Hand-over after the visit to the materials-testing service company.

They take core and bar samples in clients' yards and walk them to a mobile laboratory. They want an outdoor autonomous mobile robot with a long lidded load box on top to do the carrying. Their own workshop will build and repair it, 30 a year, with ordinary hand tools for service.

**Load**
- 20 kg of samples up to 1.2 m long, in bundles up to 80 x 80 mm, kept out of the rain.
- Crews load in a hurry and not always in the middle. The robot must not drive off with a load that makes it unsafe.

**Size**
- At most 1.5 m long, 550 mm wide and 700 mm high, lid shut.
- It must turn on the spot within a 1.5 m circle.
- At most 80 kg empty, so that two people can walk it up a van ramp.

**Driving**
- At least 0.9 m/s on level paving, and 6 hours on a charge.
- Fully loaded and in the wet: climb and park on ramps of 1 in 12, and cross 5 mm lips from rest, forwards or backwards.
- Emergency stop from full speed within 0.5 m on level wet paving.

**People**
- It works among pedestrians. It must stop for anyone in its path or in the space that it sweeps when turning.
- An emergency stop within reach on both sides.
- People will lean on it. 200 N pressed down on either end while it is parked may rock it, but must not overturn it.

**Surroundings**
- Outdoors all year, -10 to 45 °C. Electrical equipment to IP65.
- It charges from the 29.2 V, 15 A chargers that they already own.

## Design

**A long box on a short base**

The samples set the length: a 1.2 m bundle needs a box of about 1.3 m. Turning that inside 1.5 m leaves little choice about the axle. Two driven wheels under the middle of the box sweep a circle of about 1,360 mm. Move the axle 200 mm toward one end and the other end sweeps about 1,750. Car-type steering can't turn on the spot at all. So I take a differential drive, with the axle in the middle.

The base could run the full length of the box, which would resist a person leaning on an end. The ramps rule that out. With castors 550 mm ahead and behind, the tyres would hang 550 x 0.083 / 2 = 23 mm clear at the foot of a 1 in 12 ramp. With castors at 240 mm it is 10 mm, which a short suspension can follow. I choose a round base of 520 mm diameter with its sides cut to 486 mm, with an overhang that still needs a foot under each end.

The castors stand on the centre line, one at each end. Four at the corners would take load off a tyre on twisted paving. Each is a twin-wheel unit rated 150 kg, with 80 mm wheels and 20 mm of trail.

**Keeping the tyres down**

I size everything for 68 kg empty and 88 kg loaded. With castors carrying weight, the drive wheels must be sprung. Separate arms look simple, but centre-line castors give no roll support. Two springs of 4.1 N/mm at a half track of 196 mm give 2 x 4.1 x 196² = 315 N·m/rad, while the loaded robot's weight topples with about 863 N x 0.3 m = 260. It would lean on to its stops at a touch. So both arms are welded to two cross tubes as one cradle, and the body rolls on the full track.

The cradle pivots 160 mm ahead of the axle and 47 mm above the ground. The wheels travel 15 mm up and 20 mm down between rubber buffers. The springs are fitted at 76 mm from 117 free, so each pushes 41 x 4.1 = 168 N. With the cradle's own weight the tyres carry about 465 N, and the castors take the payload.

The lip is the hardest pull. An 80 mm castor wheel needs 0.55 of its load to climb 5 mm. With the payload 150 mm off centre, the leading castor, whose wheels trail to 220 mm from the axle, carries about 280 N, so the push is 155 N. Wet tyres at 0.4 give 186 N before the pull shifts load. Going backwards the pull unloads them and 166 N remains. That is just too little: half of the 49 N that the tyres lose falls on the leading castor, and the push rises to 155 + 0.55 x 49 / 2 = 168 N. The tyres then have to climb the same lip themselves, which needs friction of about 0.37.

**Drives in 124 mm**

The ramp takes 863 x 0.083 = 72 N, and the lip 155 N, or 6.4 N·m at each wheel. On dry paving the tyres can hold up to about 17 N·m. A 0.75 N·m motor through 25:1 gives 16 N·m rated after losses, with 40 N·m peak, so grip is the limit. At 3,000 rpm the wheel turns at 120 rpm, which is 1.04 m/s on 165 mm tyres.

Between the middle of the robot and the gearbox there are 124 mm for motor, brake and encoder. A catalogue servo with both is usually longer. I build the motor from a frameless kit in a turned aluminium housing, 93 mm in all including the cover, which leaves 62 mm between left and right. The bought wheel gearbox carries the wheel on its own bearings, so the motor's shaft and bearings see no wheel load.

A spring-applied brake of 0.25 N·m on each motor gives 0.25 x 25 / 0.0825 = 76 N at the tyre. That is deliberately small: 152 N in all needs friction of 0.36, against the 0.4 I assume in the wet. Gearbox losses add to the pull, so a skid test has to settle the brake's size.

**The box, and loads that lie wrong**

The box is 2 mm aluminium sheet, bent and welded, with two 20 x 40 mm tubes along its floor inside. Steel of that thickness would weigh nearly three times as much. Four M8 bolts hold it to a 10 mm head plate on the chassis posts.

A load near one end takes weight off the far castor. I therefore float the cargo tray on two load cells 780 mm apart. Their sum gives the weight and their difference the position. The safety controller releases the brakes only for 20 kg or less centred within 150 mm of the axle, or for a lighter load with a moment under 5 N·m.

The lid turns on two end pivots. Friction stays give about 4 N·m against 2.3 N·m of lid weight, so it stays where it is let go.

**Seeing all round**

One laser scanner behind a slot in the nose sees 270 degrees, but the box's tail sweeps through the blind quarter. A second scanner under a canopy beside the trough covers it. Ultrasonic sensors look out of the box ends, and a contact strip rounds the nose. Each side has a stop button on a sloping cheek.

**Sealed electronics on a hot day**

The electronics sit in a sealed steel case in the tail, across the axle from the battery. Filtered air would need upkeep, so the case stays closed. The motor drive's heat goes through the wall to a finned sink, and a sealed fan under the floor blows outside air past it. I estimate 56 °C inside at 45 °C outside, against units ordered for 60 °C.

**Making thirty a year**

At this volume nearly everything is laser-cut, bent, sawn or turned. The chassis and cradle are S235 weldments. The gearbox bores lie 19 mm from the cross-tube welds, so they are bored after welding. The two covers are vacuum-formed 4 mm ASA, which asks for 1.2 degrees of draft on the flats and a seam behind the axle. Small shaped pieces, such as the camera pod and handle ends, are printed nylon.

**Assembly, cables and service**

The cradle rises into the chassis from below and is pinned. The springs drop in from above. The battery slides in from the left, and then come scanner bay, case, deck and box. Motor cables rise through two hatches with a slack bow for the swing. Most leads from covers, drives and sensors plug into the case's side walls, so a cover can stand off while it is unplugged. The cargo tray lifts out after four screws and opens the cable duct.

**Check against the brief**

- Load: met on paper. The tray is 1,280 mm long and about 91 mm wide inside at its floor, with 128 mm up to the lid's stiffener. The box sheds rain but is not watertight; whether samples stay dry needs a spray test.
- Unsafe loads: met on paper by the load interlock, to be tested. At its limit 665 x 0.217 + 196 x 0.07 = 158 N·m hold the robot down, against 152 x 0.3 = 46 in an emergency stop.
- Size: met, at 1,345 x 487 x 633 mm of 1,500 x 550 x 700. Turning circle: met, about 1,360 mm of 1,500.
- Mass: the first estimate was 60 kg. The wheel loads add up to 665 N, or 68 kg without cables. Still open: 4.8 kg of larger pack and 1.4 kg of two more scanners bring it to about 74 kg, and the cables, the feet and all new brackets have to stay within the last 6 kg. To be weighed.
- Speed: met, 1.04 m/s against 0.9. Running time: 768 Wh / 114 W = 6.7 h, met on paper with a new pack in mild weather, but missed in the cold. A loss of 11 per cent to cold or age uses up the margin, and LiFePO4 usually loses more at -10 °C. The pack must grow to 50 Ah, which with two more scanners of 7 W lasts 1,280 x 0.67 / 128 = 6.7 h after losing a third; it adds about 4.8 kg, and room for it has still to be found. The time at -10 °C is to be tested.
- Ramp: met. At its foot the tyres still carry about 380 N, so wet grip is 150 N, or 136 N backwards, against 72 N, or 981 x 0.083 = 81 N if the robot grows to its full 80 kg. The brakes hold 152 N.
- Lips: to be tested forwards, and missed backwards, by 2 N as drawn and by more once the larger pack and two more scanners are in. At 74 kg the castors take an extra 61 N, and the push rises by 0.55 x 61 / 2 = 17 N to 172 N. At 80 kg they take an extra 118 N, and it rises by 0.55 x 118 / 2 = 32 N to 187 N. Forwards the pull loads the tyres, and their wet grip of 186 / (1 - 0.4 x 47 / 160) = 211 N still allows 5 mm. Backwards, with the load 150 mm toward the tail, the push is another 13 N higher, and the remaining 166 N falls short. The springs must press the tyres down harder; by how much has to be worked out with the final mass.
- Emergency stop: with 80 kg of robot and 20 kg of load, 1.04² / (2 x 152 / 100) = 0.36 m plus the brakes' delay. To be tested.
- People: partly met, and missed for someone lying flat. Two small wedges against the covers stay unseen, and the scanners, looking out at 283 mm in front and 385 mm behind, miss someone lying flat. The tail is therefore held to 0.3 m/s, and the nose has its contact strip. Neither spares that person the blow: scanners that look out lower must be added and close the wedges too, at places still to be worked out. Stop buttons on both sides: met.
- Leaning: 665 x 217 / 437 = 330 N overturns it empty, reckoned level, and about 270 N once it has rocked on to its stops. 200 N is met on paper when it is empty or loaded near the middle, to be tested. It is missed with 20 kg heaped at the same end, 600 mm out: 196 x 0.38 + 200 x 0.437 = 162 N·m against 665 x 0.217 = 144. Someone who sits on an end will tip it over. That is the price of the short base, and too high: each end needs a foot under the overhang that catches it even with an adult sitting there. Its reach, its clearance on ramps and a place where it doesn't blind the scanners have to be worked out. The model still lacks the larger pack, the lower scanners, the harder springs and the feet, and can't be released without them.
- Climate: only 4 K is left in the case on the hottest day, so it needs a heat run. The case, motors and bought units under the covers are specified to IP65, except the main fuse's holder, which must be ordered so, as must the contact strip outside; the case and motors, built in the workshop, need a dust and water-jet test. The base itself is open below.
- Charging: met on paper, through a fused 29.2 V, 15 A port. Whether their chargers can take the plug for this socket has to be asked. A frozen pack takes no charge until it has warmed up, so it is ordered with a 60 W heater that the charger feeds. From -10 to 5 °C the pack takes about 7.2 kg x 1 kJ/kg K x 15 K = 108 kJ, which is half an hour plus what its case loses. The 50 Ah pack, at 12 kg, takes 180 kJ, or 50 minutes. To be tested.
- Workshop: service is met on paper, with hex keys, spanners and circlip pliers for covers, battery, wheels and cradle, and a hammer and drift for the cradle's tight pivot pins. Which of the forming, printing and boring they can do themselves is an open question to them.

design.py (build123d, millimetres) builds the pieces and their assembly, and ends with product, the parts list, where each made piece names the folder of its shop programs. Its other words: bodies: what moves as one, the first standing still; joins: how the copies of a body hold; joints: a tree, each at 0 in the pose drawn; stops: copies that meet at the end of a range; couples: gears, screws, belts and cables; rolls: how it runs on the floor; springs: their two ends; cables: drawn only; order: each copy with the way it comes from, and how far; show: about six seconds of the product at work; along: threaded on before the wire is fixed; carries: the load of its use; yearly: how many are made in a year; spec: the ratings, loads, sizes and flows of such a product; drives: what moves each axis; tools: tool points with their payload; unit: two parts of one bought reducer or screw; tolerances: datums, sizes and fits that matter, by piece. Part 1 of 5:

FILE: design.py
"""Outdoor autonomous mobile robot: a differential-drive base under a long lidded trough. It drives toward -x; its left side is -y."""

import functools
import math

from build123d import *


# ---------------------------------------------------------------- base shells
BASE_R, SHELL_T = 260, 4
SKIRT_Z, SHELL_TOP = 50, 399
LEAN_Z, LEAN, LEAN_R = 380, 6, 30  # the top leans in under the cheeks
SEAM_X, SEAM_GAP = 92, 0.8
BASE_Y = math.sqrt(BASE_R**2 - SEAM_X**2)  # the flat sides end at the seam
FLAT_DRAFT = 1.2  # the flats close in toward the nose, to leave the forming tool
CORNER = 50  # degrees from the side to the middle of each rounded quarter
ARCH_Z, ARCH_FOOT, ARCH_TOP, ARCH_R = 88, -44, -13, 14  # the skirt rises over the castors; along the quarter from its middle
BEAD_Z, BEAD_W, BEAD_H, BEAD_FADE = 104, 22, 4, 8  # stiffening bead round the tail
SLOT_Z, SLOT_H, SLOT_X = 283, 80, 38  # scanner slot, and the centre of its round ends
LINER_DEEP, LINER_T, LINER_CROWN, BAY_H = 38, 2.5, 2.5, 50  # its cheeks are rounded, and stand out by the crown
LIGHT_Z, LIGHT_L, LIGHT_H, LIGHT_SUNK = 191, 170, 14, 2.5
DIFFUSER_T, DIFFUSER_LAP = 3, 4
EDGE_Z, EDGE_W, EDGE_H, EDGE_ARC = 118, 11, 6, 128  # contact strip
EDGE_LEAD, EDGE_HOLE = -80, 6  # where its lead comes in, along the front right quarter
POD_Z, POD_W, POD_H, POD_X, POD_R = 353, 166, 54, -284, 7
POD_SEAM_W, POD_SEAM_DEEP = 1.2, 1  # round the pod's foot
POD_T, POD_FRONT, POD_BOSS_Y, PANE_W, PANE_H = 3, 4, 54, 104, 32
CAMERA_W, CAMERA_H, CAMERA_DEEP, CAMERA_PITCH, CAMERA_HOLE, CAMERA_HOLE_R = 94, 30, 25, 45, (132, 34), 8
LENS_OPENING, POD_DRAIN = (82, 18), (44, 6, 3)  # the drains: out from the middle, back from the pod's front wall, diameter
SEAM_SCREW_X, SEAM_SCREW_Z = 102, (128, 351)
SEAM_ANGLE = math.degrees(math.asin(SEAM_SCREW_X / BASE_R))
TAB_H, TAB_T, TAB_X = 24, 9, (58, 112)
BLOCK_R, BLOCK_W, BLOCK_H, BLOCK_ANGLE = 234, 24, 44, 128
BLOCK_PLAY, GUIDE_SLOT = 1, 10  # the upper blocks slide under the deck, their screw heads in its slots
BOND, SOFT_BOND = 0.1, 0.2  # glue lines: hard, and elastic where the two grow differently

# ---------------------------------------------------------------- top box
SHEET, BEND_R = 2, 2
BOX_L, BOX_Z, BOX_Y = 1314, 400, 52
CREASE_Y, CREASE_Z, RIM_Z, LID_Z = 101, 586, 617, 621
CHEEK_R, CHEEK_Y, CHEEK_Z, APEX_X, FACETS = 262, 242, 404, 200, 7
APEX_PAST = 32  # the fan of bends aims this far past the crease, so that they stay apart
CHEEK_GAP = 1.3  # weld groove along the trough
SLOPE = math.degrees(math.atan2(CHEEK_Y - CREASE_Y, CREASE_Z - CHEEK_Z))  # of cheek, band and lid flange, from upright
FLARE = math.degrees(math.atan2(CREASE_Y - BOX_Y, CREASE_Z - BOX_Z))  # of the trough's sides
NOTCH_L, NOTCH_DEEP, NOTCH_RUN = 1264, 8, 20  # the near rim is cut down and shows the seal
STOP_Z, DISC_D, DISC_T, STOP_HOLE = 495, 75, 1, 22.3
FAR_BAND, FAR_GAP, FAR_SEAL_D, FAR_SEAL_AT = 13, 5, 7, 7  # the far rim, the room for its seal, the seal, and its place on the rim
RAIL_W, RAIL_H, RAIL_Y, RAIL_L = 20, 40, 28, 1290
RIB_X, RIB_W, RIB_TOP, DRAIN_X = (-500, -220, 220, 500), 16, 578, (-600, -300, 300, 600)
# The cargo floor is a tray that touches nothing but two load cells: their sum is the load, and their difference tells where it lies.
CARGO_L, CARGO_SIDE, CARGO_GAP, LASH_SLOT, LASH_X, LASH_DOWN = 1280, 80, 3, (30, 8), (-360, -100, 100, 360), 16
CELL, CELL_X, CELL_HOLES, CELL_THREAD = (150, 25, 40), 390, (50, 69), 16  # its holes: each way from its middle
CELL_SEAT, SADDLE = (40, 2 * RAIL_Y - RAIL_W, 12), (44, 80, 10)  # under its inner end, and on its outer end
BOLT_X, LEAD_HOLE, SONAR_Z, SONAR_D, SONAR_L = 100, 46, 422, 18, 56
SENSOR_PLUG = (8, 10, 28)  # M8: thread, body, length
HINGE_Y, HINGE_Z, LID_OPEN, EAR_Z = -88, 586, 100, 576
# Lid and box each stray 1.2 in length. Each end flange can slide 2 either way on its bush, and its stay goes with it on a plunger.
EAR_GAP, LID_FLOAT = 5, 2
LID_BUSH, PLUNGER_D, PLUNGER_PLAY, PLUNGER_L, PLUNGER_THREAD, TOMMY_D = (10, 9.5, 15), 10, 0.1, 24, 11, 3  # bush: outside, length, flange
STAY_R, STAY_ANGLE, STAY_PLAY, HINGE_BLOCK_T, SHOULDER_D = 24, 35, 0.5, 12, 8  # quadrant slot in each end flange
# Each stay pinches its flange between two linings with 125 N: 4 N m in all, against 2.3 N m of the lid's weight.
STAY_WASHER, LINING_T, STAY_SHIM, STAY_L, DISC_SPRING, DISC_SPRINGS = (18, 8.2), 1.5, 1, 8, (16, 8.2, 0.4, 0.75), 3  # disc: outside, bore, sheet, height
SEAL_Y, SEAL_D, SEAL_WALL, SEAL_SQUEEZE = -69, 10, 1, 1.8
LEDGE_Y, LEDGE_LEG = -61, 14  # the shelf that the near seal stands on
STIFFENER, STIFFENER_WALL, STIFFENER_L, STIFFENER_Y = 25, 1.5, 1288, -31  # the seal bows the lid by 0.6, and is still squeezed 12 per cent there
HANDLE_DOWN, HANDLE_RISE, BAR_D, BAR_WALL, BAR_FREE, BAR_SOCKET = 21, 30, 15, 1.5, 116, 12
HANDLE_L, HANDLE_W, HANDLE_SCREW_X = 224, 20, 84
LOCK_X, LOCK_DOWN, LOCK_D, LOCK_FLAT, LOCK_L, CAM_L, CAM_W = 420, 15, 19, 16, 12, 21, 20
# The controls stand round the far stop button, clear of both overhangs: (toward the nose, up the cheek), thread.
CONTROLS = {"switch": ((-78, -35), 22), "reset": ((-66, 35), 16), "service": ((-112, 45), 16), "charge": ((78, -35), 24), "release": ((66, 35), 16), "sounder": ((112, 45), 28)}

# ---------------------------------------------------------------- chassis
PLATE_Z, PLATE_T, PLATE_BEND, PLATE_R, PLATE_Y = 100, 6, 8, 253, 230
PLATE_TOP = PLATE_Z + PLATE_T
TUNNEL_X, TUNNEL_Z, TUNNEL_Y, HATCH, HATCH_Y = 53, 152, 134, (64, 48), 56  # over the drives
ARM_BAY, WHEEL_BAY = (-115, 146, 72), (94, 168)
TUBE, TUBE_T, POST_X, FRONT_POST_Y, REAR_POST_Y = 25, 3, 80, 40, 70
RIVET_NUTS = {5: (7, 10, 1, 13, 5.5, 5.6), 6: (9, 13, 1.5, 15.5, 6.5, 7.2)}  # by thread: hole, head, its thickness, length, threaded length, neck
THICK, HEAD_X, DECK_T, DECK_INSET = 10, 112, 5, 13
DECK_Z = BOX_Z - DECK_T
HEAD_Z = DECK_Z - THICK
DECK_SCREWS = [(x, y) for x in (-45, 45) for y in (-40, 40)]
BOX_BOLTS = [(x, y) for x in (-BOLT_X, BOLT_X) for y in (-RAIL_Y, RAIL_Y)]
CHEEK_LEAD, SMALL_GROMMET, LARGE_GROMMET = (135, 150), 40, 50  # the box's leads pass the deck with their plugs on
BEAM_W, BEAM_Y, BEAM_POST_Y, GUARD_SCREW = 60, 218, 105, (14, 202)
GUARD_T, GUARD_W, GUARD_CROWN, GUARD_LEG, GUARD_R = 3, 50, 44, 54, 24
CASTOR_NECK, CASTOR_STEM, STEM_L, STEM_NUT = 26, 10, 15, (16, 8.4)  # the swivel's diameter, and its M10 stem and nut
CASTOR_X = PLATE_R - CASTOR_NECK / 2  # one twin castor at each end of the centre line, on the floor plate's rim; twisted paving takes no load off either tyre
CASTOR_D, CASTOR_W, CASTOR_TRACK, CASTOR_TRAIL = 80, 22, 35, 20
CASTORS = [(x, 0) for x in (-CASTOR_X, CASTOR_X)]

# ---------------------------------------------------------------- wheel drives; "_S" is a distance out from the middle plane
WHEEL_D, WHEEL_W, RIM_D, RIM_T, TYRE_R = 165, 44, 125, 6, 5
TRACK = 392
AXLE_Z = WHEEL_D / 2
# Both arms are one welded cradle, so the body rolls on the wheels' whole track. Its pivot lies low and far ahead: a tyre's pull alters its load by only 0.29 of itself.
PIVOT_X, PIVOT_Z, BUMP, DROOP = -160, 47, 5.4, 7.2  # 15 up and 20 down at the wheel
ARM_S, ARM_EYE_R, ARM_NOTCH, SEAT_RISE, SEAT_FLAT = 150, 17, 56, 52, (-30, 22)
ARM_MID = ARM_S + THICK / 2
CROSS_X, CROSS_Z, CROSS_D, CROSS_T, CROSS_WALL, CROSS_SHORT = 62, 51, 30, 5, 6, 3  # a tube on each side of the motors, which meets a kerb before they do
BUMP_X, DROOP_X, BUFFER_D, BUFFER_H = 107, 85, 20, 10  # under and on the floor plate
PIN_D, BUSH_D, BUSH_L = 12, 14, 5
LUG_GAP, LUG_R, LUG_TOP, LUG_TAB, SLOT_PLAY = 13, 14, (-20, 40), (20, 20, 4), 0.2  # tab: behind the pivot, length, height
LUG_Y = [side * ARM_MID + way * (LUG_GAP + THICK) / 2 for side in (-1, 1) for way in (-1, 1)]
SPRING_D, SPRING_WIRE, SPRING_COILS, SPRING_L, SPRING_FREE = 28, 3, 13, 76, 117
SEAT_T, SPIGOT_D, SPIGOT_H, CAP_HOLE, CAP_D, CAP_T, CAP_PITCH = 3, 20, 15, 32, 56, 5, 44
SPRING_Z = AXLE_Z + SEAT_RISE + SEAT_T
BEAM_Z = SPRING_Z + SPRING_L
# The wheel gearbox stands through the arm and reaches into the rim; its own bearings carry the wheel.
RATIO, GEAR_D, GEAR_L, GEAR_ADAPTER, GEAR_FLANGE, GEAR_PCD, GEAR_THREAD = 25, 70, 84, 12, 96, 84, 12
MOTOR_PILOT, SHAFT_D, MOTOR_SCREW_SEAT = 50, 14, 17
MOTOR_D, MOTOR_L, MOTOR_WALL, TIE_PCD = 90, 41, 13, 82
STATOR_D, STATOR_BORE, STACK, WINDING, ROTOR_BORE, AIR_GAP, STATOR_SEAT = 70, 51, 10, 5, 40, 0.6, 21.5
ORING, REBATE_W, REBATE = 1.5, 2.1, 1.15  # the O-rings' cord and seats
REBATE_D = STATOR_D + 2 * REBATE_W
WAVE_WASHER = (20.6, 17.4, 0.25, 1.2)  # behind the rear bearing: outside, bore, sheet, working height
SHIELD_T, SHIELD_BOSS, WIRE_R, WIRE_HOLE = 5, (2, 3), 31, 6
BRAKE_D, BRAKE_L, BRAKE_PCD, BRAKE_BORE = 56, 29, 48, 8
COVER_L, COVER_END, COVER_STEP, COVER_NOSE, GLAND_FLAT, GLAND_AT = 47, 8, 5, 74, 42, (16, 35)
ENCODER_D, ENCODER_PITCH, PCB = 36, 27, 1.6
FRONT_BEARING, REAR_BEARING = (15, 28, 7, 19.2), (12, 21, 5, 14.9)  # 6902, 6801: bore, outside, width, inner ring
WHEEL_PILOT, WHEEL_PCD, WHEEL_BORE, WHEEL_THREAD = 40, 31.5, 20, 11  # ISO 9409-1-31.5, with eight M5
WEB_T, WEB_IN, WEB_RECESS = 5, 5, 2
WHEEL_S = (TRACK - WHEEL_W) / 2
WEB_S = WHEEL_S + WHEEL_W - WEB_IN - WEB_T
GEAR_S = WEB_S - GEAR_L
MOTOR_S = GEAR_S - MOTOR_L
COVER_S = MOTOR_S - SHIELD_T - COVER_L
BRAKE_S = MOTOR_S - SHIELD_T - SHIELD_BOSS[0]
STATOR_S = MOTOR_S + STATOR_SEAT
FRONT_BEARING_S = GEAR_S - MOTOR_WALL
REAR_BEARING_S = MOTOR_S + SHIELD_BOSS[1] - REAR_BEARING[2]
SHAFT_S = BRAKE_S - BRAKE_L - 3
BRAKE_KEY, MOTOR_KEY = (2, 8, 1.2, BRAKE_S - 5), (5, 12, 3, GEAR_S + 10)  # DIN 6885: width, length, depth, place

# ---------------------------------------------------------------- supply, electronics and sensors
BATTERY, BATTERY_X, PAD_T, PAD_SET = (122, 240, 135), -157, 3, 2
TRAY_Y, TRAY_LIP, STRAP_X, STRAP_W, STRAP_T, STRAP_SCREW_Y = 104, 20, -169, 26, 3, 134
BATTERY_Z = PLATE_TOP + SHEET + PAD_SET
FUSE_PITCH, DUMP, DUMP_PITCH = 72, (40, 165, 20), 152  # the fuse on the tunnel, and the brake resistor on the spring beam
SCANNER_X, SCANNER_W, SCANNER_TOP, SCANNER_HEAD, SCANNER_PITCH = -165, 80, 356, 66, 60
# A second scanner hangs under a canopy on the trough's far side and looks out below the trough. Its blind quarter faces the base.
REAR_SCANNER_AT, REAR_SCANNER_TURN = (380, 155, 458), 196
CANOPY_X, CANOPY_Y, CANOPY_LEG, CANOPY_R, WALL_LEAD, WALL_GROMMET = (276, 434), 205, 48, 20, (298, 440), 22  # its lead goes into the trough at (x, z)
LEVELLERS, NUT_H = [(-118, 0), (-195, -54), (-195, 54)], 4.7  # the scanner slides out between the front two
BAY_X, BAY_FLAT, BAY_END_X = -POST_X - TUBE / 2 - RIVET_NUTS[5][2], 60, 62
UNIT_Y, COMPUTER, ROUTER, UNIT_FLANGE, UNIT_PITCH = 160, (150, 100, 50), (110, 84, 32), (16, 3), 60  # hung under the deck
CONVERTER, CONVERTER_AT = (74, 74, 32), (-130, -124)  # potted; the deck takes its heat
MOUNT_L, MOUNT_STUD, MOUNT_THREAD, MOUNT_RISE, SEAL_WASHER = 15, 18, 7, 114, (11, 6.7, 1)
CASE_W, CASE_H, CASE_DEEP, CASE_T, CASE_Z, FRAME_W, GASKET_T, GASKET_SET = 260, 270, 84, 2, 247, 15, 3, 2  # steel, across the axle from the battery
DOOR_THREAD, GASKET_SPACER, NUT_HOLE, NUT_THREAD, STANDOFF_D, STANDOFF_THREAD = 6.5, 7, 6.35, 7.1, 4.2, 5  # all threads in the case are blind
CASE_X = POST_X + TUBE / 2 + RIVET_NUTS[6][2] + MOUNT_L
DOOR_DEEP = CASE_DEEP + THICK + GASKET_SET
# Places on the case's back wall and door are (across, up) from its middle.
MOUNTS = [(u, v) for u in (-REAR_POST_Y, REAR_POST_Y) for v in (-MOUNT_RISE, MOUNT_RISE)]
DOOR_SCREWS = [(i * (CASE_W - FRAME_W) / 2, j * (CASE_H - FRAME_W) / 2) for i in (-1, 0, 1) for j in (-1, 0, 1) if i or j]
ENTRY, ENTRY_AT, ENTRY_HOLE, ENTRY_PITCH, ENTRY_DROP = (112, 40, 10), (0, 104), (82, 20), 14, 6
ENTRY_SCREWS = [(u, ENTRY_AT[1] + v) for u in (-49, 49) for v in (-12, 12)]
# Sealed connectors: thread in the wall, flange, coupling thread, the plug's body, from the wall to its bend, from the bend to its end.
SIGNAL, POWER, SOCKET_FLANGE, SOCKET_L, PLUG_REACH = (16, 20, 12, 15, 22, 26), (24, 30, 20, 26, 30, 34), 4, 15, 6
SOCKET_DEEP, MOTOR_V, SUPPLY_V, SIGNAL_V, SIGNAL_PITCH = 56, -104, 104, -75, 25  # a row in each side wall
SIGNALS = {-1: ("encoder", "load cells", "rear light", "front light", "front sonar", "rear sonar", "stop"), 1: ("encoder", "contact strip", "rear light", "front light", "charge", "panel", "stop")}
SOCKET_ROW = [(MOTOR_V, POWER), *[(SIGNAL_V + k * SIGNAL_PITCH, SIGNAL) for k in range(len(SIGNALS[1]))], (SUPPLY_V, POWER)]
DRIVE, DRIVE_AT, DRIVE_PITCH = (123, 83, 25), (-50, -65), (113, 73)
CONTACTOR, CONTACTORS_AT, CONTACTOR_PITCH = (38, 64, 46), [(-95, 80), (-95, 13)], 54
RESISTOR, RESISTOR_AT, RESISTOR_PITCH = (20, 44, 18), (-64.5, 80), 34
# On a top-hat rail (EN 60715, 35 x 7.5), each between end stops: the safety controller, of four modules, and a fan that drives the case's air along its walls.
DIN_RAIL, DIN_CROWN, DIN_T, DIN_AT, DIN_SCREW_U, DIN_BACK, END_STOP = (165, 35, 7.5), 27, 1, (29.5, 35), (-35, 25, 95), 2, (6, 45, 33)
SAFETY, MODULES, TIERS = (90, 100, 120), 4, ((44, 58), (32, 70))  # a tier of terminals: from the middle, from the wall
CASE_FAN, FAN_CLIP = (50, 50, 15), (52.5, 45, 10)
SAFETY_AT, CASE_FAN_AT = (0, DIN_AT[1]), ((SAFETY[0] + FAN_CLIP[0]) / 2 + END_STOP[0], DIN_AT[1])
# A finned profile lies outside the back wall, behind the drive; both are bedded in heat paste. A fan under the floor plate blows outside air up through it and round the case.
FINS, FIN_T, FIN_PITCH, SINK_BASE, SINK_H, SINK_L, SINK_PITCH, NUT_ROOM = 12, 2, 9, 6, 30, 106, (72, 94), (6.5, 15)  # the room for a blind nut: hole and countersink
SINK_AT, SINK_WASHER = (DRIVE_AT[0] + DRIVE_PITCH[0] / 2 - FIN_PITCH, DRIVE_AT[1]), (7, 4.5, 1)
BASE_FAN, FAN_X, FAN_PITCH, FAN_OPENING, FAN_GUARD_T = (92, 92, 25), 125, 82.5, (88, 88, 30), 1.6  # the opening: length, width, corner radius
HOOD = (110, 140, 33)  # on the door, over the safety controller
POWER_BOARD, LIGHT_BOARD, BOARDS_AT, BOARD_PITCH, STANDOFF_L, PILLAR_L = (84, 88), (84, 60), (68, -63), (76, 52), 12, 20  # the light board stands over the power board
POWER_PLUGS = {"in": (-24, 37), "computer": (-6, 37), "safety": (18, 37), "router": (-24, -37), "lights": (-6, -37), "drive": (18, -37)}
LIGHT_PLUGS = {"in": (-25, 24), "drive bus": (-9, 24), "battery bus": (8, 24), "sounder": (24, 24),
               "front left light": (-24, -24), "front right light": (-8, -24), "rear left light": (8, -24), "rear right light": (24, -24)}
VENT_AT, VENT_D = (0, -90), 12  # on the door
TIGHT_BORE, TIGHT_SHAFT = 0.02, 0.01  # under size on dowel bores, over size on bearing seats; the outer rings stand still, and slide into H7
CLEAR = {3: 3.4, 4: 4.5, 5: 5.5, 6: 6.6, 8: 9, 10: 11}  # ISO 273 clearance holes
PITCH = {3: 0.5, 4: 0.7, 5: 0.8, 6: 1, 8: 1.25, 10: 1.5}  # ISO 261 coarse threads

UP, DOWN = (Align.CENTER, Align.CENTER, Align.MIN), (Align.CENTER, Align.CENTER, Align.MAX)
SIDES = (-1, 1)  # left, right


# ================================================================ geometry helpers
def sin(degrees):
    return math.sin(math.radians(degrees))


def cos(degrees):
    return math.cos(math.radians(degrees))


def tan(degrees):
    return math.tan(math.radians(degrees))


def ring_of(pcd, count, start=0):
    """Places on a pitch circle."""
    return [(pcd / 2 * cos(start + k * 360 / count), pcd / 2 * sin(start + k * 360 / count)) for k in range(count)]


def corners(at, pitch):
    """The four corners of a hole pattern."""
    return [(at[0] + i * pitch[0] / 2, at[1] + j * pitch[1] / 2) for i in SIDES for j in SIDES]


def frame(origin, z_dir, x_dir=None):
    return Plane(origin=origin, z_dir=z_dir, x_dir=x_dir).location


def nearest(sketch, point):
    return min(sketch.vertices(), key=lambda v: math.hypot(v.X - point[0], v.Y - point[1]))


def outline(points, radius=0):
    """A closed outline with rounded corners."""
    turn = sum(a[0] * b[1] - a[1] * b[0] for a, b in zip(points, [*points[1:], points[0]]))
    with BuildSketch(mode=Mode.PRIVATE) as shape:
        Polygon(*(points if turn > 0 else points[::-1]), align=None)
        if radius:
            fillet(shape.vertices(), radius)
    return shape.sketch


def half_section(profile):
    """The half section (radius, z) of a turned piece, ready to revolve about z."""
    return Plane.XZ * outline(profile)


def sheet_section(line, thick, radius):
    """The section of a bent sheet that lies to the left of a line, with that inside radius."""
    line = [Vector(*p) for p in line]
    left = [Vector(0, 0, 1).cross(b - a).normalized() for a, b in zip(line, line[1:])]
    back = [p + (m + n) * (thick / (1 + m.dot(n))) for p, m, n in zip(line, [left[0], *left], [*left, left[-1]])]
    with BuildSketch(mode=Mode.PRIVATE) as shape:
        Polygon(*[(p.X, p.Y) for p in line + back[::-1]], align=None)
        for p, q, m, n in zip(line[1:], back[1:], left, left[1:]):
            outer, inner = (p, q) if m.cross(n).Z > 0 else (q, p)
            fillet(nearest(shape, (outer.X, outer.Y)), radius + thick)
            fillet(nearest(shape, (inner.X, inner.Y)), radius)
    return shape.sketch


def band(outer, inner, height, z=0):
    """The half section of a plain ring."""
    return half_section([(inner / 2, z), (outer / 2, z), (outer / 2, z + height), (inner / 2, z + height)])


def blind_thread(d, depth):
    """The room of a tapped hole that goes down from z = 0: the thread, its core hole and the drill's point."""
    core, drilled = (d - PITCH[d]) / 2, depth + 2 * PITCH[d]
    with BuildPart(mode=Mode.PRIVATE) as hole:
        revolve(half_section([(0, 0), (d / 2, 0), (d / 2, -depth), (core, -depth), (core, -drilled), (0, -drilled - core * tan(31))]), Axis.Z)
    return hole.part


# ================================================================ base shells
def flat_side(inset=0):
    """The left flat of the base: origin at the seam, x toward the tail, y up, z outward."""
    return Plane((SEAM_X, -BASE_Y, 0), (cos(FLAT_DRAFT), -sin(FLAT_DRAFT), 0), (-sin(FLAT_DRAFT), -cos(FLAT_DRAFT), 0)).offset(-inset)


def quarter(end, side):
    """Looks out through the middle of a rounded quarter: end -1 the nose, 1 the tail; y is up."""
    out = Vector(end * sin(CORNER), side * cos(CORNER), 0)
    return Plane((0, 0, 0), Vector(0, 0, 1).cross(out), out)


def wall_section(inset, low, high, bead=False):
    """Half the upright section of the base, that far inside its skin."""
    lean = math.degrees(math.atan2(LEAN, SHELL_TOP - LEAN_Z))
    r, knee = BASE_R - inset, LEAN_Z - inset * tan(lean / 2)
    with BuildSketch(mode=Mode.PRIVATE) as shape:
        Polygon((0, low), (r, low), (r, knee), (r - (high - knee) * tan(lean), high), (0, high), align=None)
        fillet(nearest(shape, (r, knee)), LEAN_R - inset)
        if bead:
            bulge = (BEAD_W**2 / 4 + BEAD_H**2) / (2 * BEAD_H)
            with Locations((BASE_R + BEAD_H - bulge, BEAD_Z)):
                Circle(bulge - inset)
    return shape.sketch


@functools.cache
def nose_body(inset, low=SKIRT_Z, high=SHELL_TOP, end=SEAM_X - SEAM_GAP):
    """The front of the base as a solid: a round nose and two flats."""
    across = Plane(flat_side(BASE_R).origin, flat_side().z_dir, -flat_side().x_dir)
    with BuildPart(mode=Mode.PRIVATE) as body:
        revolve(Plane.XZ * wall_section(inset, low, high), Axis.Z)
        with Locations((0, 0, low)):
            Box(BASE_R, 2 * BASE_R, high - low, align=(Align.MIN, Align.CENTER, Align.MIN))
        extrude(across * wall_section(inset, low, high), 2 * BASE_R, both=True, mode=Mode.INTERSECT)
        split(bisect_by=Plane.YZ.offset(end), keep=Keep.BOTTOM)
        split(bisect_by=Plane.XZ, keep=Keep.TOP)
        mirror(about=Plane.XZ)
    return body.part


@functools.cache
def tail_body(inset, low=SKIRT_Z, high=SHELL_TOP, end=SEAM_X):
    """The back of the base as a solid; its bead runs out at the seam."""
    with BuildPart(mode=Mode.PRIVATE) as body:
        revolve(Plane.XZ * wall_section(inset, low, high, bead=True), Axis((0, 0, 0), (0, 0, 1)))
        for side in SIDES:
            fade = Plane((SEAM_X, side * (BASE_Y + 0.3), 0), z_dir=(sin(BEAD_FADE), side * cos(BEAD_FADE), 0))
            with BuildPart(mode=Mode.SUBTRACT):
                with Locations(fade.offset(-inset)):
                    Box(2 * BASE_R, 2 * BASE_R, BASE_R, align=UP)
                Cylinder(BASE_R - inset, 2 * SHELL_TOP, mode=Mode.SUBTRACT)
        split(bisect_by=Plane.YZ.offset(end), keep=Keep.TOP)
    return body.part


def plan(inset):
    """The base's outline from above, that far inside its skin."""
    y = [BASE_Y - inset + (x - SEAM_X) * tan(FLAT_DRAFT) for x in (-BASE_R, BASE_R)]
    with BuildSketch(mode=Mode.PRIVATE) as shape:
        Circle(BASE_R - inset)
        Polygon((-BASE_R, -y[0]), (BASE_R, -y[1]), (BASE_R, y[1]), (-BASE_R, y[0]), align=None, mode=Mode.INTERSECT)
    return shape.sketch


def arch(hand):
    """What is trimmed off the skirt in one quarter; hand is the way, along x, to the nose or tail."""
    run = (ARCH_TOP - ARCH_FOOT) / (ARCH_Z - SKIRT_Z)
    points = [(hand * u, z) for u, z in ((ARCH_FOOT - 5 * run, SKIRT_Z - 5), (ARCH_TOP, ARCH_Z), (175, ARCH_Z), (175, SKIRT_Z - 5))]
    with BuildSketch(mode=Mode.PRIVATE) as shape:
        add(outline(points))
        fillet(nearest(shape, points[1]), ARCH_R)
    return shape.sketch


def light_window(grow=0):
    with BuildSketch(mode=Mode.PRIVATE) as shape:
        with Locations((0, LIGHT_Z)):
            SlotOverall(LIGHT_L + 2 * grow, LIGHT_H + 2 * grow)
    return shape.sketch


def slot_mouth(height):
    """The scanner slot as seen square to a flat."""
    with BuildSketch(mode=Mode.PRIVATE) as shape:
        with Locations((SLOT_X - SEAM_X - BASE_R, SLOT_Z)):
            SlotCenterToCenter(2 * BASE_R, height)
    return shape.sketch


def make_front_shell():
    with BuildPart() as shell:
        add(nose_body(0))
        add(nose_body(SHELL_T, SKIRT_Z - 1, SHELL_TOP + 1, SEAM_X), mode=Mode.SUBTRACT)
        split(bisect_by=Plane.XZ, keep=Keep.TOP)
        extrude(flat_side(-10) * slot_mouth(SLOT_H), -BASE_R - 20, mode=Mode.SUBTRACT)
        extrude(quarter(-1, -1).offset(BASE_R / 2) * arch(-1), BASE_R, mode=Mode.SUBTRACT)
        extrude(quarter(-1, -1).offset(BASE_R / 2) * light_window(), BASE_R, mode=Mode.SUBTRACT)
        mirror(about=Plane.XZ)
        with BuildSketch(Plane.YZ.offset(-BASE_R / 2)):
            with Locations((0, POD_Z)):
                RectangleRounded(*CAMERA_HOLE, CAMERA_HOLE_R)  # behind the pod
        extrude(amount=-BASE_R, mode=Mode.SUBTRACT)
        with BuildSketch(quarter(-1, 1).offset(BASE_R / 2)):
            with Locations((EDGE_LEAD, EDGE_Z)):
                Circle(EDGE_HOLE / 2)
        extrude(amount=BASE_R, mode=Mode.SUBTRACT)
    return shell.part


def seam_frame(side, z, radius=BASE_R):
    """At a seam screw, z outward."""
    out = Vector(sin(SEAM_ANGLE), side * cos(SEAM_ANGLE), 0)
    return frame(out * radius + Vector(0, 0, z), out, (0, 0, 1))


def make_rear_shell():
    with BuildPart() as shell:
        add(tail_body(0))
        add(tail_body(SHELL_T, SKIRT_Z - 1, SHELL_TOP + 1, SEAM_X - 1), mode=Mode.SUBTRACT)
        for side in SIDES:
            extrude(quarter(1, side).offset(BASE_R / 2) * arch(-side), BASE_R, mode=Mode.SUBTRACT)
            extrude(quarter(1, side).offset(BASE_R / 2) * light_window(), BASE_R, mode=Mode.SUBTRACT)
            with Locations(*[seam_frame(side, z) for z in SEAM_SCREW_Z]):
                Cylinder(CLEAR[5] / 2, 4 * SHELL_T, mode=Mode.SUBTRACT)  # a size up: the shell grows in the sun
    return shell.part


def funnel(mouth, throat):
    """The room of the scanner slot on the left: mouth high at the skin, throat high at the liner's inner edge."""
    def height(deep):
        along = deep / LINER_DEEP
        return mouth - (mouth - throat) * along - 8 * LINER_CROWN * along * (1 - along)

    depths = (-2, LINER_DEEP / 2, LINER_DEEP + 2)
    with BuildPart(mode=Mode.PRIVATE) as room:
        with BuildSketch(Plane.XZ):
            with BuildLine():
                low, high = [ThreePointArc(*[(BASE_R - deep, SLOT_Z + way * height(deep) / 2) for deep in depths]) for way in SIDES]
                for end in (0, 1):
                    Line(low @ end, high @ end)
            make_face()
        revolve(axis=Axis.Z)
        split(bisect_by=Plane.YZ.offset(-SEAM_X / 2), keep=Keep.BOTTOM)
        loft([flat_side(deep) * slot_mouth(height(deep)) for deep in depths])
    return room.part


def make_slot_liner():
    """Half of the funnel; turned over, it is the other half."""
    with BuildPart() as liner:
        extrude(Plane.XY.offset(SLOT_Z) * plan(0), SLOT_H, both=True)
        extrude(Plane.XY.offset(SLOT_Z) * plan(LINER_DEEP), SLOT_H, both=True, mode=Mode.SUBTRACT)
        split(bisect_by=Plane.XZ.offset(BOND), keep=Keep.TOP)
        extrude(flat_side(-10) * slot_mouth(SLOT_H - 2 * SOFT_BOND), -BASE_R - 20, mode=Mode.INTERSECT)
        add(funnel(SLOT_H + 2 * LINER_T, BAY_H + 2 * LINER_T), mode=Mode.INTERSECT)
        add(funnel(SLOT_H - 4, BAY_H), mode=Mode.SUBTRACT)
    return liner.part


def make_light_diffuser():
    inside = BASE_R - SHELL_T - BOND
    with BuildPart() as diffuser:
        revolve(band(2 * (BASE_R - LIGHT_SUNK), 2 * inside, 2 * LIGHT_H, LIGHT_Z - LIGHT_H), Axis.Z)
        extrude(Plane.YZ * light_window(-0.3), 2 * BASE_R, mode=Mode.INTERSECT)
        with BuildPart():  # bonding flange
            revolve(band(2 * inside, 2 * (inside - DIFFUSER_T), 2 * LIGHT_H, LIGHT_Z - LIGHT_H), Axis.Z)
            extrude(Plane.YZ * light_window(DIFFUSER_LAP), 2 * BASE_R, mode=Mode.INTERSECT)
    return diffuser.part


def make_light_strip():
    back = BASE_R - SHELL_T - BOND - DIFFUSER_T
    with BuildPart() as strip:
        revolve(band(2 * back, 2 * (back - 3), 10, LIGHT_Z - 5), Axis.Z)
        Box(2 * BASE_R, LIGHT_L - 10, 2 * SHELL_TOP, align=(Align.MIN, Align.CENTER, Align.CENTER), mode=Mode.INTERSECT)
    return strip.part


def make_contact_strip():
    with BuildPart() as strip:
        with BuildSketch(Plane.XZ.rotated((0, 0, 180 - EDGE_ARC / 2))):
            with Locations((BASE_R + EDGE_H - EDGE_W / 2, EDGE_Z)):
                Circle(EDGE_W / 2)
        revolve(axis=Axis.Z, revolution_arc=EDGE_ARC)
        with Locations((0, 0, EDGE_Z)):
            with PolarLocations(BASE_R + EDGE_H - EDGE_W / 2, 2, 180 - EDGE_ARC / 2, 2 * EDGE_ARC):
                Sphere(EDGE_W / 2 - 0.05)  # end caps
        Cylinder(BASE_R + BOND, 2 * SHELL_TOP, mode=Mode.SUBTRACT)
    return strip.part


CAMERA_X = POD_X + POD_FRONT + GASKET_SET + CAMERA_DEEP  # its back


def make_camera_pod():
    with BuildPart() as pod:
        with BuildSketch(Plane.YZ.offset(POD_X)):
            SlotOverall(POD_W, POD_H)
        extrude(amount=POD_H)
        fillet(pod.edges().group_by(Axis.X)[0], POD_R)
        with BuildSketch(Plane.YZ.offset(POD_X + POD_FRONT)):
            SlotOverall(POD_W - 2 * POD_T, POD_H - 2 * POD_T)
        extrude(amount=POD_H, mode=Mode.SUBTRACT)
        Cylinder(BASE_R + BOND, 2 * POD_H, mode=Mode.SUBTRACT)
        with BuildPart(mode=Mode.SUBTRACT):  # the seam against the shell
            Cylinder(BASE_R + POD_SEAM_W, 2 * POD_H)
            with BuildSketch(Plane.YZ.offset(POD_X)):
                SlotOverall(POD_W - 2 * POD_SEAM_DEEP, POD_H - 2 * POD_SEAM_DEEP)
            extrude(amount=POD_H, mode=Mode.SUBTRACT)
        with BuildSketch(Plane.YZ.offset(POD_X)):  # rebate for the pane
            RectangleRounded(PANE_W + 2 * SOFT_BOND, PANE_H + 2 * SOFT_BOND, 6 + SOFT_BOND)
        extrude(amount=SHEET + SOFT_BOND, mode=Mode.SUBTRACT)
        with BuildSketch(Plane.YZ.offset(POD_X)):
            SlotOverall(*LENS_OPENING)
        extrude(amount=POD_FRONT, mode=Mode.SUBTRACT)
        with Locations(*[(POD_X + POD_FRONT + POD_DRAIN[1], side * POD_DRAIN[0], 0) for side in SIDES]):
            Cylinder(POD_DRAIN[2] / 2, POD_H, align=DOWN, mode=Mode.SUBTRACT)
        with Locations(*[frame((CAMERA_X, side * POD_BOSS_Y, 0), (1, 0, 0)) for side in SIDES]):
            Cylinder(5.5, CAMERA_X - POD_X - POD_FRONT, align=DOWN)
            Cylinder(2, 9, align=DOWN, mode=Mode.SUBTRACT)  # for an M3 insert
    return pod.part


def make_camera_window():
    with BuildPart() as pane:
        with BuildSketch():
            RectangleRounded(PANE_W, PANE_H, 6)
        extrude(amount=SHEET)
    return pane.part


def make_camera_bracket():
    with BuildPart() as bracket:
        with BuildSketch():
            RectangleRounded(2 * POD_BOSS_Y + 12, 26, 4)
            with Locations(*[(side * y, 0) for side in SIDES for y in (POD_BOSS_Y, CAMERA_PITCH / 2)]):
                Circle(CLEAR[3] / 2, mode=Mode.SUBTRACT)
            Circle(8, mode=Mode.SUBTRACT)  # for the plug
        extrude(amount=SHEET)
    return bracket.part


def make_camera_seal():
    """Between the camera's face and the pod: it keeps damp air off the back of the pane."""
    with BuildPart() as seal:
        with BuildSketch():
            SlotOverall(CAMERA_W - 2, CAMERA_H - 2)
            SlotOverall(*LENS_OPENING, mode=Mode.SUBTRACT)
        extrude(amount=GASKET_T)
    return seal.part


def make_shell_block():
    """Bonded inside a shell; it seats on z = 0, with its screw on the z axis."""
    with BuildPart() as block:
        side = [(-BLOCK_W / 2, 0), (BLOCK_W / 2, 0), (BLOCK_W / 2, 12), (BLOCK_W, 22), (BLOCK_W, BLOCK_H), (BLOCK_W - 8, BLOCK_H), (-BLOCK_W / 2, 16)]
        extrude(Plane.XZ * outline(side), BLOCK_W / 2, both=True)
        with Locations((-BLOCK_R, 0, 0)):
            Cylinder(BASE_R - SHELL_T - BOND, 2 * BLOCK_H, mode=Mode.INTERSECT)
        Cylinder(3, 14, align=UP, mode=Mode.SUBTRACT)  # for an M5 insert
    return block.part


def make_seam_tab():
    """Bonded inside the front shell; it laps under the rear one and takes a seam screw."""
    inner = BASE_Y - SHELL_T - TAB_T
    with BuildPart() as tab:
        with BuildSketch():
            add(outline([(TAB_X[0], -BASE_R), (TAB_X[0], -inner - 5), (SEAM_X, -inner + 4), (TAB_X[1], -inner + 9), (TAB_X[1], -BASE_R)]))
            add(plan(SHELL_T + BOND), mode=Mode.INTERSECT)
        extrude(amount=TAB_H / 2, both=True)
        with Locations(seam_frame(-1, 0)):
            Cylinder(2.5, 4 * TAB_T, mode=Mode.SUBTRACT)  # for an M4 insert
    return tab.part


# ================================================================ top box
BOX_END = BOX_L / 2 - SHEET
UP_SLOPE, OFF_SLOPE = (sin(SLOPE), cos(SLOPE)), (-cos(SLOPE), sin(SLOPE))  # (y, z) along and out of the near band
BAND = (RIM_Z - CREASE_Z) / cos(SLOPE)
LID_X = BOX_L / 2 + EAR_GAP + SHEET
LID_Y = CREASE_Y + (FAR_GAP + SHEET) / cos(SLOPE) - (LID_Z - CREASE_Z) * tan(SLOPE)  # the lid's far bend
LID_NEAR = CREASE_Y - (LID_Z - SHEET - CREASE_Z) * tan(SLOPE) + 2
LID_FLANGE = 48
STAY_AT = (HINGE_Y + STAY_R * cos(STAY_ANGLE), HINGE_Z + STAY_R * sin(STAY_ANGLE))
RAIL_TOP = BOX_Z + SHEET + RAIL_H
CELL_Z = BOX_Z + SHEET + CELL_SEAT[2]
CARGO_Z = CELL_Z + CELL[2] + SADDLE[2]
CELL_PAD = sum(CELL_HOLES) / 2  # from a load cell's middle to that of its seat or saddle
PAD_HOLES = [(x - CELL_PAD, 0) for x in CELL_HOLES]
CELL_SCREWS, CARGO_SCREWS = ([(end * (CELL_X + way * x), 0) for end in SIDES for x in CELL_HOLES] for way in SIDES)
LEDGE_Z = LID_Z - SHEET + SEAL_SQUEEZE - SEAL_D


def on_band(along, inside=0, side=-1):
    """(y, z) on a band: so far up from the crease, and so far under its skin."""
    return (-side * (-CREASE_Y + along * UP_SLOPE[0] - inside * OFF_SLOPE[0]), CREASE_Z + along * UP_SLOPE[1] - inside * OFF_SLOPE[1])


def trough_y(z, inside=0):
    """Half the trough's width at a height under the crease."""
    return BOX_Y + (z - BOX_Z) * tan(FLARE) - inside / cos(FLARE)


def on_flange(x, down, out=0):
    """On the lid's far flange: z outward, y down the slope."""
    return frame((x, LID_Y + down * sin(SLOPE) + out * cos(SLOPE), LID_Z - down * cos(SLOPE) + out * sin(SLOPE)), (0, cos(SLOPE), sin(SLOPE)), (1, 0, 0))


def on_cheek(side, out=0):
    """At a stop button, z outward."""
    y = CHEEK_Y - (STOP_Z - CHEEK_Z) * tan(SLOPE)
    return frame((0, side * y, STOP_Z), (0, side * cos(SLOPE), sin(SLOPE)), (-side, 0, 0)) * Pos(0, 0, out)


def on_far_side(x, z, out=0):
    """On the trough's far side, z outward."""
    return frame((x, trough_y(z), z), (0, cos(FLARE), -sin(FLARE)), (1, 0, 0)) * Pos(0, 0, out)


def make_trough():
    """Floor, near side and near band in one sheet."""
    line = [on_band(BAND), (-CREASE_Y, CREASE_Z), (-BOX_Y, BOX_Z), (trough_y(BOX_Z + 1, SHEET), BOX_Z)]
    rim = Plane((0, *on_band(BAND)), (1, 0, 0), (0, *OFF_SLOPE))
    with BuildPart() as trough:
        extrude(Plane.YZ * sheet_section(line, SHEET, BEND_R), BOX_END, both=True)
        with BuildSketch(rim):
            blend = (NOTCH_RUN**2 + NOTCH_DEEP**2) / (2 * NOTCH_DEEP)
            with Locations((0, blend - NOTCH_DEEP)):
                SlotCenterToCenter(NOTCH_L - 2 * NOTCH_RUN, 2 * blend)
        extrude(amount=2 * SHEET, both=True, mode=Mode.SUBTRACT)
        with BuildSketch(Plane.XY.offset(BOX_Z)):
            with Locations(*BOX_BOLTS):
                Circle(CLEAR[8] / 2)
            Circle(LEAD_HOLE / 2)
            with Locations((-BOLT_X, 0)):
                Circle(3.2)  # dowel hole
            with Locations((BOLT_X, 0)):
                SlotCenterToCenter(4, 6.4)  # dowel slot
            with Locations(*[(x, 0) for x in DRAIN_X]):
                Circle(3)  # drains
        extrude(amount=SHEET, mode=Mode.SUBTRACT)
    return trough.part


def make_far_side():
    line = [(trough_y(BOX_Z + 0.5), BOX_Z + 0.5), (CREASE_Y, CREASE_Z), on_band(FAR_BAND, side=1)]
    with BuildPart() as wall:
        extrude(Plane.YZ * sheet_section(line, SHEET, BEND_R), BOX_END, both=True)
        with Locations(on_far_side(*WALL_LEAD)):
            Cylinder(WALL_GROMMET / 2, 4 * SHEET, mode=Mode.SUBTRACT)
    return wall.part


SCANNERS = [Pos(SCANNER_X, 0, SCANNER_TOP), Pos(*REAR_SCANNER_AT) * Rot(0, 0, REAR_SCANNER_TURN)]
SCANNER_SCREWS = corners((0, 0), (SCANNER_PITCH, SCANNER_PITCH))

def make_scanner_canopy():
    """A roof with two legs, which are cut to the slope of the far side and welded to it."""
    (front, back), top = CANOPY_X, REAR_SCANNER_AT[2]
    low, knee, high = top - CANOPY_LEG, top - BEND_R, top + SHEET
    with BuildPart() as canopy:
        extrude(Plane.XZ * sheet_section([(front, low), (front, top), (back, top), (back, low)], SHEET, BEND_R), CANOPY_Y, both=True)
        with BuildSketch(Plane.YZ) as side:
            add(outline([(trough_y(low), low), (CANOPY_Y, low), (CANOPY_Y, high), (trough_y(high), high), (trough_y(high), knee), (trough_y(knee), knee)]))
            fillet(nearest(side, (CANOPY_Y, low)), CANOPY_R)
        extrude(amount=BOX_END, mode=Mode.INTERSECT)
        with Locations(*[SCANNERS[1] * Pos(x, y) for x, y in SCANNER_SCREWS]):
            Cylinder(CLEAR[4] / 2, 4 * SHEET, mode=Mode.SUBTRACT)
    return canopy.part


def make_box_end():
    half = [(BOX_Y, BOX_Z), (CREASE_Y, CREASE_Z), on_band(BAND - 1, side=1)]
    with BuildPart() as end:
        with BuildSketch():
            add(outline(half + [(-y, z) for y, z in half[::-1]], BEND_R + SHEET))
            for place, d in (((HINGE_Y, HINGE_Z), SHOULDER_D + 1), (STAY_AT, PLUNGER_D + 1), ((0, SONAR_Z), SONAR_D + 0.5)):
                with Locations(place):
                    Circle(d / 2, mode=Mode.SUBTRACT)
        extrude(amount=SHEET)
    return end.part


def make_hinge_block():
    with BuildPart() as block:
        with BuildSketch():
            with Locations(Location(((HINGE_Y + STAY_AT[0]) / 2, (HINGE_Z + STAY_AT[1]) / 2), STAY_ANGLE)):
                SlotCenterToCenter(STAY_R, 15)
            with Locations((HINGE_Y, HINGE_Z)):
                Circle(3, mode=Mode.SUBTRACT)  # M6
            with Locations(STAY_AT):
                Circle(PLUNGER_D / 2 + 3.5)
                Circle(PLUNGER_D / 2, mode=Mode.SUBTRACT)
        extrude(amount=HINGE_BLOCK_T)
    return block.part


def stay_plunger_profile():
    """z = 0 is the face that carries the inner lining and seats the stay screw's shoulder."""
    body, flange = PLUNGER_D - PLUNGER_PLAY, LID_FLOAT + LINING_T - EAR_GAP
    return chamfered([(0, -PLUNGER_L), *steps((body, -PLUNGER_L, flange), (STAY_WASHER[0], flange, 0)), (0, 0)], (body, -PLUNGER_L))


def make_stay_plunger():
    with BuildPart() as plunger:
        revolve(half_section(stay_plunger_profile()), Axis.Z)
        add(blind_thread(6, PLUNGER_THREAD), mode=Mode.SUBTRACT)
        with Locations(frame((0, 0, TOMMY_D - PLUNGER_L), (1, 0, 0))):
            Cylinder(TOMMY_D / 2, PLUNGER_D, mode=Mode.SUBTRACT)  # a pin holds it here while the screw is tightened
    return plunger.part


def cheek_facets():
    """The corners of the near cheek's outer faces, from the middle one out to the tail; each runs anticlockwise from its foot."""
    first, last = (math.degrees(math.acos(y / CHEEK_R)) for y in (CHEEK_Y, trough_y(CHEEK_Z, -CHEEK_GAP)))
    feet = [Vector(CHEEK_R * sin(a), -CHEEK_R * cos(a), CHEEK_Z) for a in (first + (last - first) * k / FACETS for k in range(FACETS + 1))]
    crease = Vector(APEX_X, -CREASE_Y, CREASE_Z)
    apex = crease + (crease - feet[0]).normalized() * APEX_PAST
    proud = lambda p: -p.Y - trough_y(p.Z, -CHEEK_GAP)
    tops = [p + (apex - p) * (proud(p) / (proud(p) - proud(apex))) for p in feet[:-1]]
    other = lambda p: Vector(-p.X, p.Y, p.Z)
    fan = [[feet[k], feet[k + 1], tops[k + 1], tops[k]] for k in range(FACETS - 1)]
    return [[other(feet[0]), feet[0], tops[0], other(tops[0])], *fan, [feet[-2], feet[-1], tops[-1]]]


def make_cheek():
    with BuildPart() as cheek:
        for points in cheek_facets():
            extrude(Face(Wire.make_polygon(points)), -SHEET)
        split(bisect_by=Plane.YZ, keep=Keep.TOP)
        mirror(about=Plane.YZ)
        with Locations(on_cheek(-1)):
            Cylinder(STOP_HOLE / 2, 4 * SHEET, mode=Mode.SUBTRACT)
    return cheek.part


def make_control_cheek():
    with BuildPart() as cheek:
        add(make_cheek())
        for place, thread in CONTROLS.values():
            with Locations(on_cheek(-1) * Pos(*place)):
                Cylinder(thread / 2 + 0.15, 4 * SHEET, mode=Mode.SUBTRACT)
    return cheek.part


def make_box_rail():
    with BuildPart() as rail:
        with BuildSketch(Plane.YZ):
            Rectangle(RAIL_W, RAIL_H)
            Rectangle(RAIL_W - 2 * SHEET, RAIL_H - 2 * SHEET, mode=Mode.SUBTRACT)
        extrude(amount=RAIL_L / 2, both=True)
        with GridLocations(2 * BOLT_X, 0, 2, 1):
            Cylinder(CLEAR[8] / 2, RAIL_H, mode=Mode.SUBTRACT)
            Cylinder(7, RAIL_H, align=UP, mode=Mode.SUBTRACT)  # the bolt's head drops through
    return rail.part


def make_cargo_floor():
    half = [(trough_y(z, SHEET + RIB_W + CARGO_GAP), z) for z in (CARGO_Z, CARGO_Z + CARGO_SIDE)]
    with BuildPart() as floor:
        extrude(Plane.YZ * sheet_section([(-y, z) for y, z in half[::-1]] + half, SHEET, BEND_R), CARGO_L / 2, both=True)
        for side in SIDES:
            with BuildSketch(Plane((0, side * half[1][0], half[1][1]), (side, 0, 0), (0, side * cos(FLARE), -sin(FLARE)))):
                with Locations(*[(x, LASH_DOWN) for x in LASH_X]):
                    SlotOverall(*LASH_SLOT)  # for straps
            extrude(amount=-SHEET, mode=Mode.SUBTRACT)
        with Locations(*[(x, y, CARGO_Z) for x, y in CARGO_SCREWS]):
            Cylinder(CLEAR[8] / 2, 4 * SHEET, mode=Mode.SUBTRACT)
    return floor.part


def cell_pad(size, hole):
    with BuildPart() as pad:
        with BuildSketch():
            RectangleRounded(size[0], size[1], 3)
            with Locations(*PAD_HOLES):
                Circle(hole / 2, mode=Mode.SUBTRACT)
        extrude(amount=size[2])
    return pad.part


def make_cell_seat():
    return cell_pad(CELL_SEAT, 6)  # M6


def make_cargo_saddle():
    return cell_pad(SADDLE, CLEAR[8])  # a size up, so that the cells are not pulled toward each other


def make_box_rib():
    half = [(trough_y(z, SHEET + inside), z) for z, inside in ((RAIL_TOP, 0), (RIB_TOP, 0), (RIB_TOP, RIB_W), (RAIL_TOP + RIB_W, RIB_W))]
    with BuildPart() as rib:
        extrude(outline(half + [(-y, z) for y, z in half[::-1]], 4), SHEET)
    return rib.part


def make_lid():
    far = (LID_Y + LID_FLANGE * sin(SLOPE), LID_Z - LID_FLANGE * cos(SLOPE))
    bend, ear_y = BEND_R + SHEET, LID_Y - 6
    with BuildPart() as lid:
        extrude(Plane.YZ * sheet_section([far, (LID_Y, LID_Z), (-LID_NEAR, LID_Z)], SHEET, BEND_R), LID_X - bend)
        fillet(min(lid.edges(), key=lambda e: (e.center() - Vector(LID_X - bend, *far)).length), 6)
        with BuildSketch(Plane.YZ.offset(LID_X - SHEET)) as ear:
            lobe = HINGE_Z - STAY_R - 10  # round the stay's slot
            corner = [(-CREASE_Y - 2, CREASE_Z), (-CREASE_Y + 1, EAR_Z), (HINGE_Y - 3, EAR_Z), (HINGE_Y + 6, lobe), (HINGE_Y + STAY_R + 12, lobe), (HINGE_Y + STAY_R + 32, EAR_Z), (ear_y, EAR_Z)]
            add(outline([(ear_y, LID_Z - bend), (-LID_NEAR, LID_Z - bend), *corner]))
            fillet([nearest(ear, p) for p in corner], 5)
            with Locations((HINGE_Y, HINGE_Z)):
                Circle(LID_BUSH[0] / 2 + 0.15, mode=Mode.SUBTRACT)  # it turns and slides on the bush
            with BuildLine(mode=Mode.PRIVATE) as quadrant:  # it ends on the stay screw when the lid is open
                CenterArc((HINGE_Y, HINGE_Z), STAY_R, STAY_ANGLE - LID_OPEN + math.degrees(STAY_PLAY / STAY_R), LID_OPEN + 1)
            add(Face(quadrant.wire().offset_2d(SHOULDER_D / 2 + STAY_PLAY)), mode=Mode.SUBTRACT)
        extrude(amount=SHEET)
        with BuildSketch(Plane.XZ.offset(LID_NEAR)):  # the bend down to the ear
            with Locations((LID_X - bend, LID_Z - bend)):
                Circle(bend)
                Circle(BEND_R, mode=Mode.SUBTRACT)
                Rectangle(bend, bend, align=Align.MIN, mode=Mode.INTERSECT)
        extrude(amount=-LID_NEAR - ear_y)
        with Locations(on_flange(HANDLE_SCREW_X, HANDLE_DOWN)):
            Cylinder(CLEAR[5] / 2, 4 * SHEET, mode=Mode.SUBTRACT)
        with BuildSketch(Plane(on_flange(LOCK_X, LOCK_DOWN))):
            Circle(LOCK_D / 2 + 0.15)
            Rectangle(LOCK_FLAT + 0.3, 2 * LOCK_D, mode=Mode.INTERSECT)
        extrude(amount=2 * SHEET, both=True, mode=Mode.SUBTRACT)
        mirror(about=Plane.YZ)
    return lid.part


def make_lid_stiffener():
    with BuildPart() as stiffener:
        with BuildSketch(Plane.YZ):
            Rectangle(STIFFENER, STIFFENER)
            Rectangle(STIFFENER - 2 * STIFFENER_WALL, STIFFENER - 2 * STIFFENER_WALL, mode=Mode.SUBTRACT)
        extrude(amount=STIFFENER_L / 2, both=True)
    return stiffener.part


def make_seal_ledge():
    """Its leg lies inside the near band and is seam welded along the rim; the lid squeezes the seal straight down on its shelf."""
    knee = (LEDGE_Z - CREASE_Z + SHEET * OFF_SLOPE[1]) / UP_SLOPE[1]
    with BuildPart() as ledge:
        extrude(Plane.YZ * sheet_section([(LEDGE_Y, LEDGE_Z), on_band(knee, SHEET), on_band(knee - LEDGE_LEG, SHEET)], SHEET, BEND_R), BOX_END, both=True)
    return ledge.part


def make_near_seal():
    """A hollow D whose flat is bonded to z = 0."""
    with BuildPart() as seal:
        with BuildSketch(Plane.YZ):
            for r, mode in ((SEAL_D / 2, Mode.ADD), (SEAL_D / 2 - SEAL_WALL, Mode.SUBTRACT)):
                with Locations((0, SEAL_D / 2)):
                    Circle(r, mode=mode)
                    Rectangle(2 * r, r, align=(Align.CENTER, Align.MAX), mode=mode)
        extrude(amount=BOX_END, both=True)
    return seal.part


def make_far_seal():
    """A hollow sponge bulb on a foot that is bonded to z = 0."""
    with BuildPart() as seal:
        with BuildSketch(Plane.YZ):
            Rectangle(FAR_SEAL_D, SEAL_WALL, align=(Align.CENTER, Align.MIN))
            with Locations((0, FAR_SEAL_D / 2 + 0.1)):
                Circle(FAR_SEAL_D / 2)
                Circle(FAR_SEAL_D / 2 - SEAL_WALL, mode=Mode.SUBTRACT)
        extrude(amount=BOX_END, both=True)
    return seal.part


def make_handle_end():
    """It stands on z = 0 with its screw on the z axis; the bar leaves toward -x."""
    inner, tip, top = BAR_FREE / 2 - HANDLE_SCREW_X, HANDLE_L / 2 - HANDLE_SCREW_X, HANDLE_RISE + HANDLE_W / 2
    with BuildPart() as end:
        with BuildSketch(Plane.XZ):
            with BuildLine():
                Polyline((inner, top), (inner, -HANDLE_W), (tip + 4, -HANDLE_W))
                TangentArc((inner, top), (tip + 4, -HANDLE_W), tangent=(1, 0))
            make_face()
        extrude(amount=HANDLE_W / 2, both=True)
        fillet(end.edges().filter_by(GeomType.CIRCLE), HANDLE_W / 2 - 1)
        split(bisect_by=Plane.XY, keep=Keep.TOP)
        with Locations(frame((inner, 0, HANDLE_RISE), (1, 0, 0))):
            Cylinder(BAR_D / 2 + 0.15, BAR_SOCKET + 0.3, align=UP, mode=Mode.SUBTRACT)
        Cylinder(3, 13, align=UP, mode=Mode.SUBTRACT)  # for an M5 insert
    return end.part


def make_handle_bar():
    with BuildPart() as bar:
        revolve(band(BAR_D, BAR_D - 2 * BAR_WALL, BAR_FREE + 2 * BAR_SOCKET, -BAR_FREE / 2 - BAR_SOCKET), Axis.Z)
    return bar.part


# ================================================================ chassis
BLOCKS_LOW, BLOCKS_HIGH = (BLOCK_ANGLE, -BLOCK_ANGLE, 180 - BLOCK_ANGLE, BLOCK_ANGLE - 180), (BLOCK_ANGLE, -BLOCK_ANGLE)
POST_L, BEAM_POST_L = HEAD_Z - PLATE_TOP, BEAM_Z - TUNNEL_Z - PLATE_T
# Tapped holes in the floor plate: M6 on the floor, M4 on the tunnel and for the fan.
STRAP_THREADS = [(STRAP_X, side * STRAP_SCREW_Y) for side in SIDES]  # beside the inner pivot lugs' welds
FLOOR_THREADS = [(x, side * ARM_MID) for side in SIDES for x in (BUMP_X, DROOP_X)] + STRAP_THREADS
FUSE_SCREWS, DUMP_SCREWS = [(end * FUSE_PITCH / 2, 0) for end in SIDES], [(0, side * DUMP_PITCH / 2) for side in SIDES]
FAN_SCREWS = corners((FAN_X, 0), (FAN_PITCH, FAN_PITCH))


def block_screws(angles):
    return [(BLOCK_R * cos(a), BLOCK_R * sin(a)) for a in angles]


def make_floor_plate():
    line = [(-PLATE_R, PLATE_Z), (-TUNNEL_X, PLATE_Z), (-TUNNEL_X, TUNNEL_Z), (TUNNEL_X, TUNNEL_Z), (TUNNEL_X, PLATE_Z), (PLATE_R, PLATE_Z)]
    (front, arm_y, back), (wheel_x, wheel_y) = ARM_BAY, WHEEL_BAY
    bay = [(front, arm_y), (-back, arm_y), (-back, TUNNEL_Y), (back, TUNNEL_Y), (back, wheel_y), (wheel_x, wheel_y), (wheel_x, BASE_R), (front, BASE_R)]
    with BuildPart() as plate:
        extrude(Plane.XZ * sheet_section(line, PLATE_T, PLATE_BEND), PLATE_Y, both=True)
        with BuildSketch():
            Circle(PLATE_R)
            for side in SIDES:
                add(outline([(x, side * y) for x, y in bay], 4), mode=Mode.SUBTRACT)
            with GridLocations(0, 2 * HATCH_Y, 1, 2):
                RectangleRounded(*HATCH, 10, mode=Mode.SUBTRACT)  # the motor cables come up here
            with Locations(*FLOOR_THREADS):
                Circle(3, mode=Mode.SUBTRACT)
            with Locations(*FUSE_SCREWS, *FAN_SCREWS):
                Circle(2, mode=Mode.SUBTRACT)
            with Locations((FAN_X, 0)):
                RectangleRounded(*FAN_OPENING, mode=Mode.SUBTRACT)
            with Locations(*CASTORS):
                Circle(CLEAR[CASTOR_STEM] / 2, mode=Mode.SUBTRACT)
            with Locations(*[(PIVOT_X + LUG_TAB[0], y) for y in LUG_Y]):
                Rectangle(LUG_TAB[1] + SLOT_PLAY, THICK + SLOT_PLAY, mode=Mode.SUBTRACT)  # these place the pivot lugs
            with Locations(*block_screws(BLOCKS_LOW)):
                Circle(CLEAR[6] / 2, mode=Mode.SUBTRACT)  # a size up: the shells grow in the sun
        extrude(amount=2 * TUNNEL_Z, mode=Mode.INTERSECT)
    return plate.part


def square_tube(length, holes=(), d=0):
    """A post, with holes for rivet nuts through the wall that faces +x."""
    with BuildPart() as post:
        with BuildSketch():
            RectangleRounded(TUBE, TUBE, TUBE_T + 1)
            RectangleRounded(TUBE - 2 * TUBE_T, TUBE - 2 * TUBE_T, 1, mode=Mode.SUBTRACT)
        extrude(amount=length)
        for z in holes:
            with Locations(frame((0, 0, z), (1, 0, 0))):
                Cylinder(d / 2, TUBE, align=UP, mode=Mode.SUBTRACT)
    return post.part


BAY_SCREW_Z = [SLOT_Z - 14, SLOT_Z + 14]
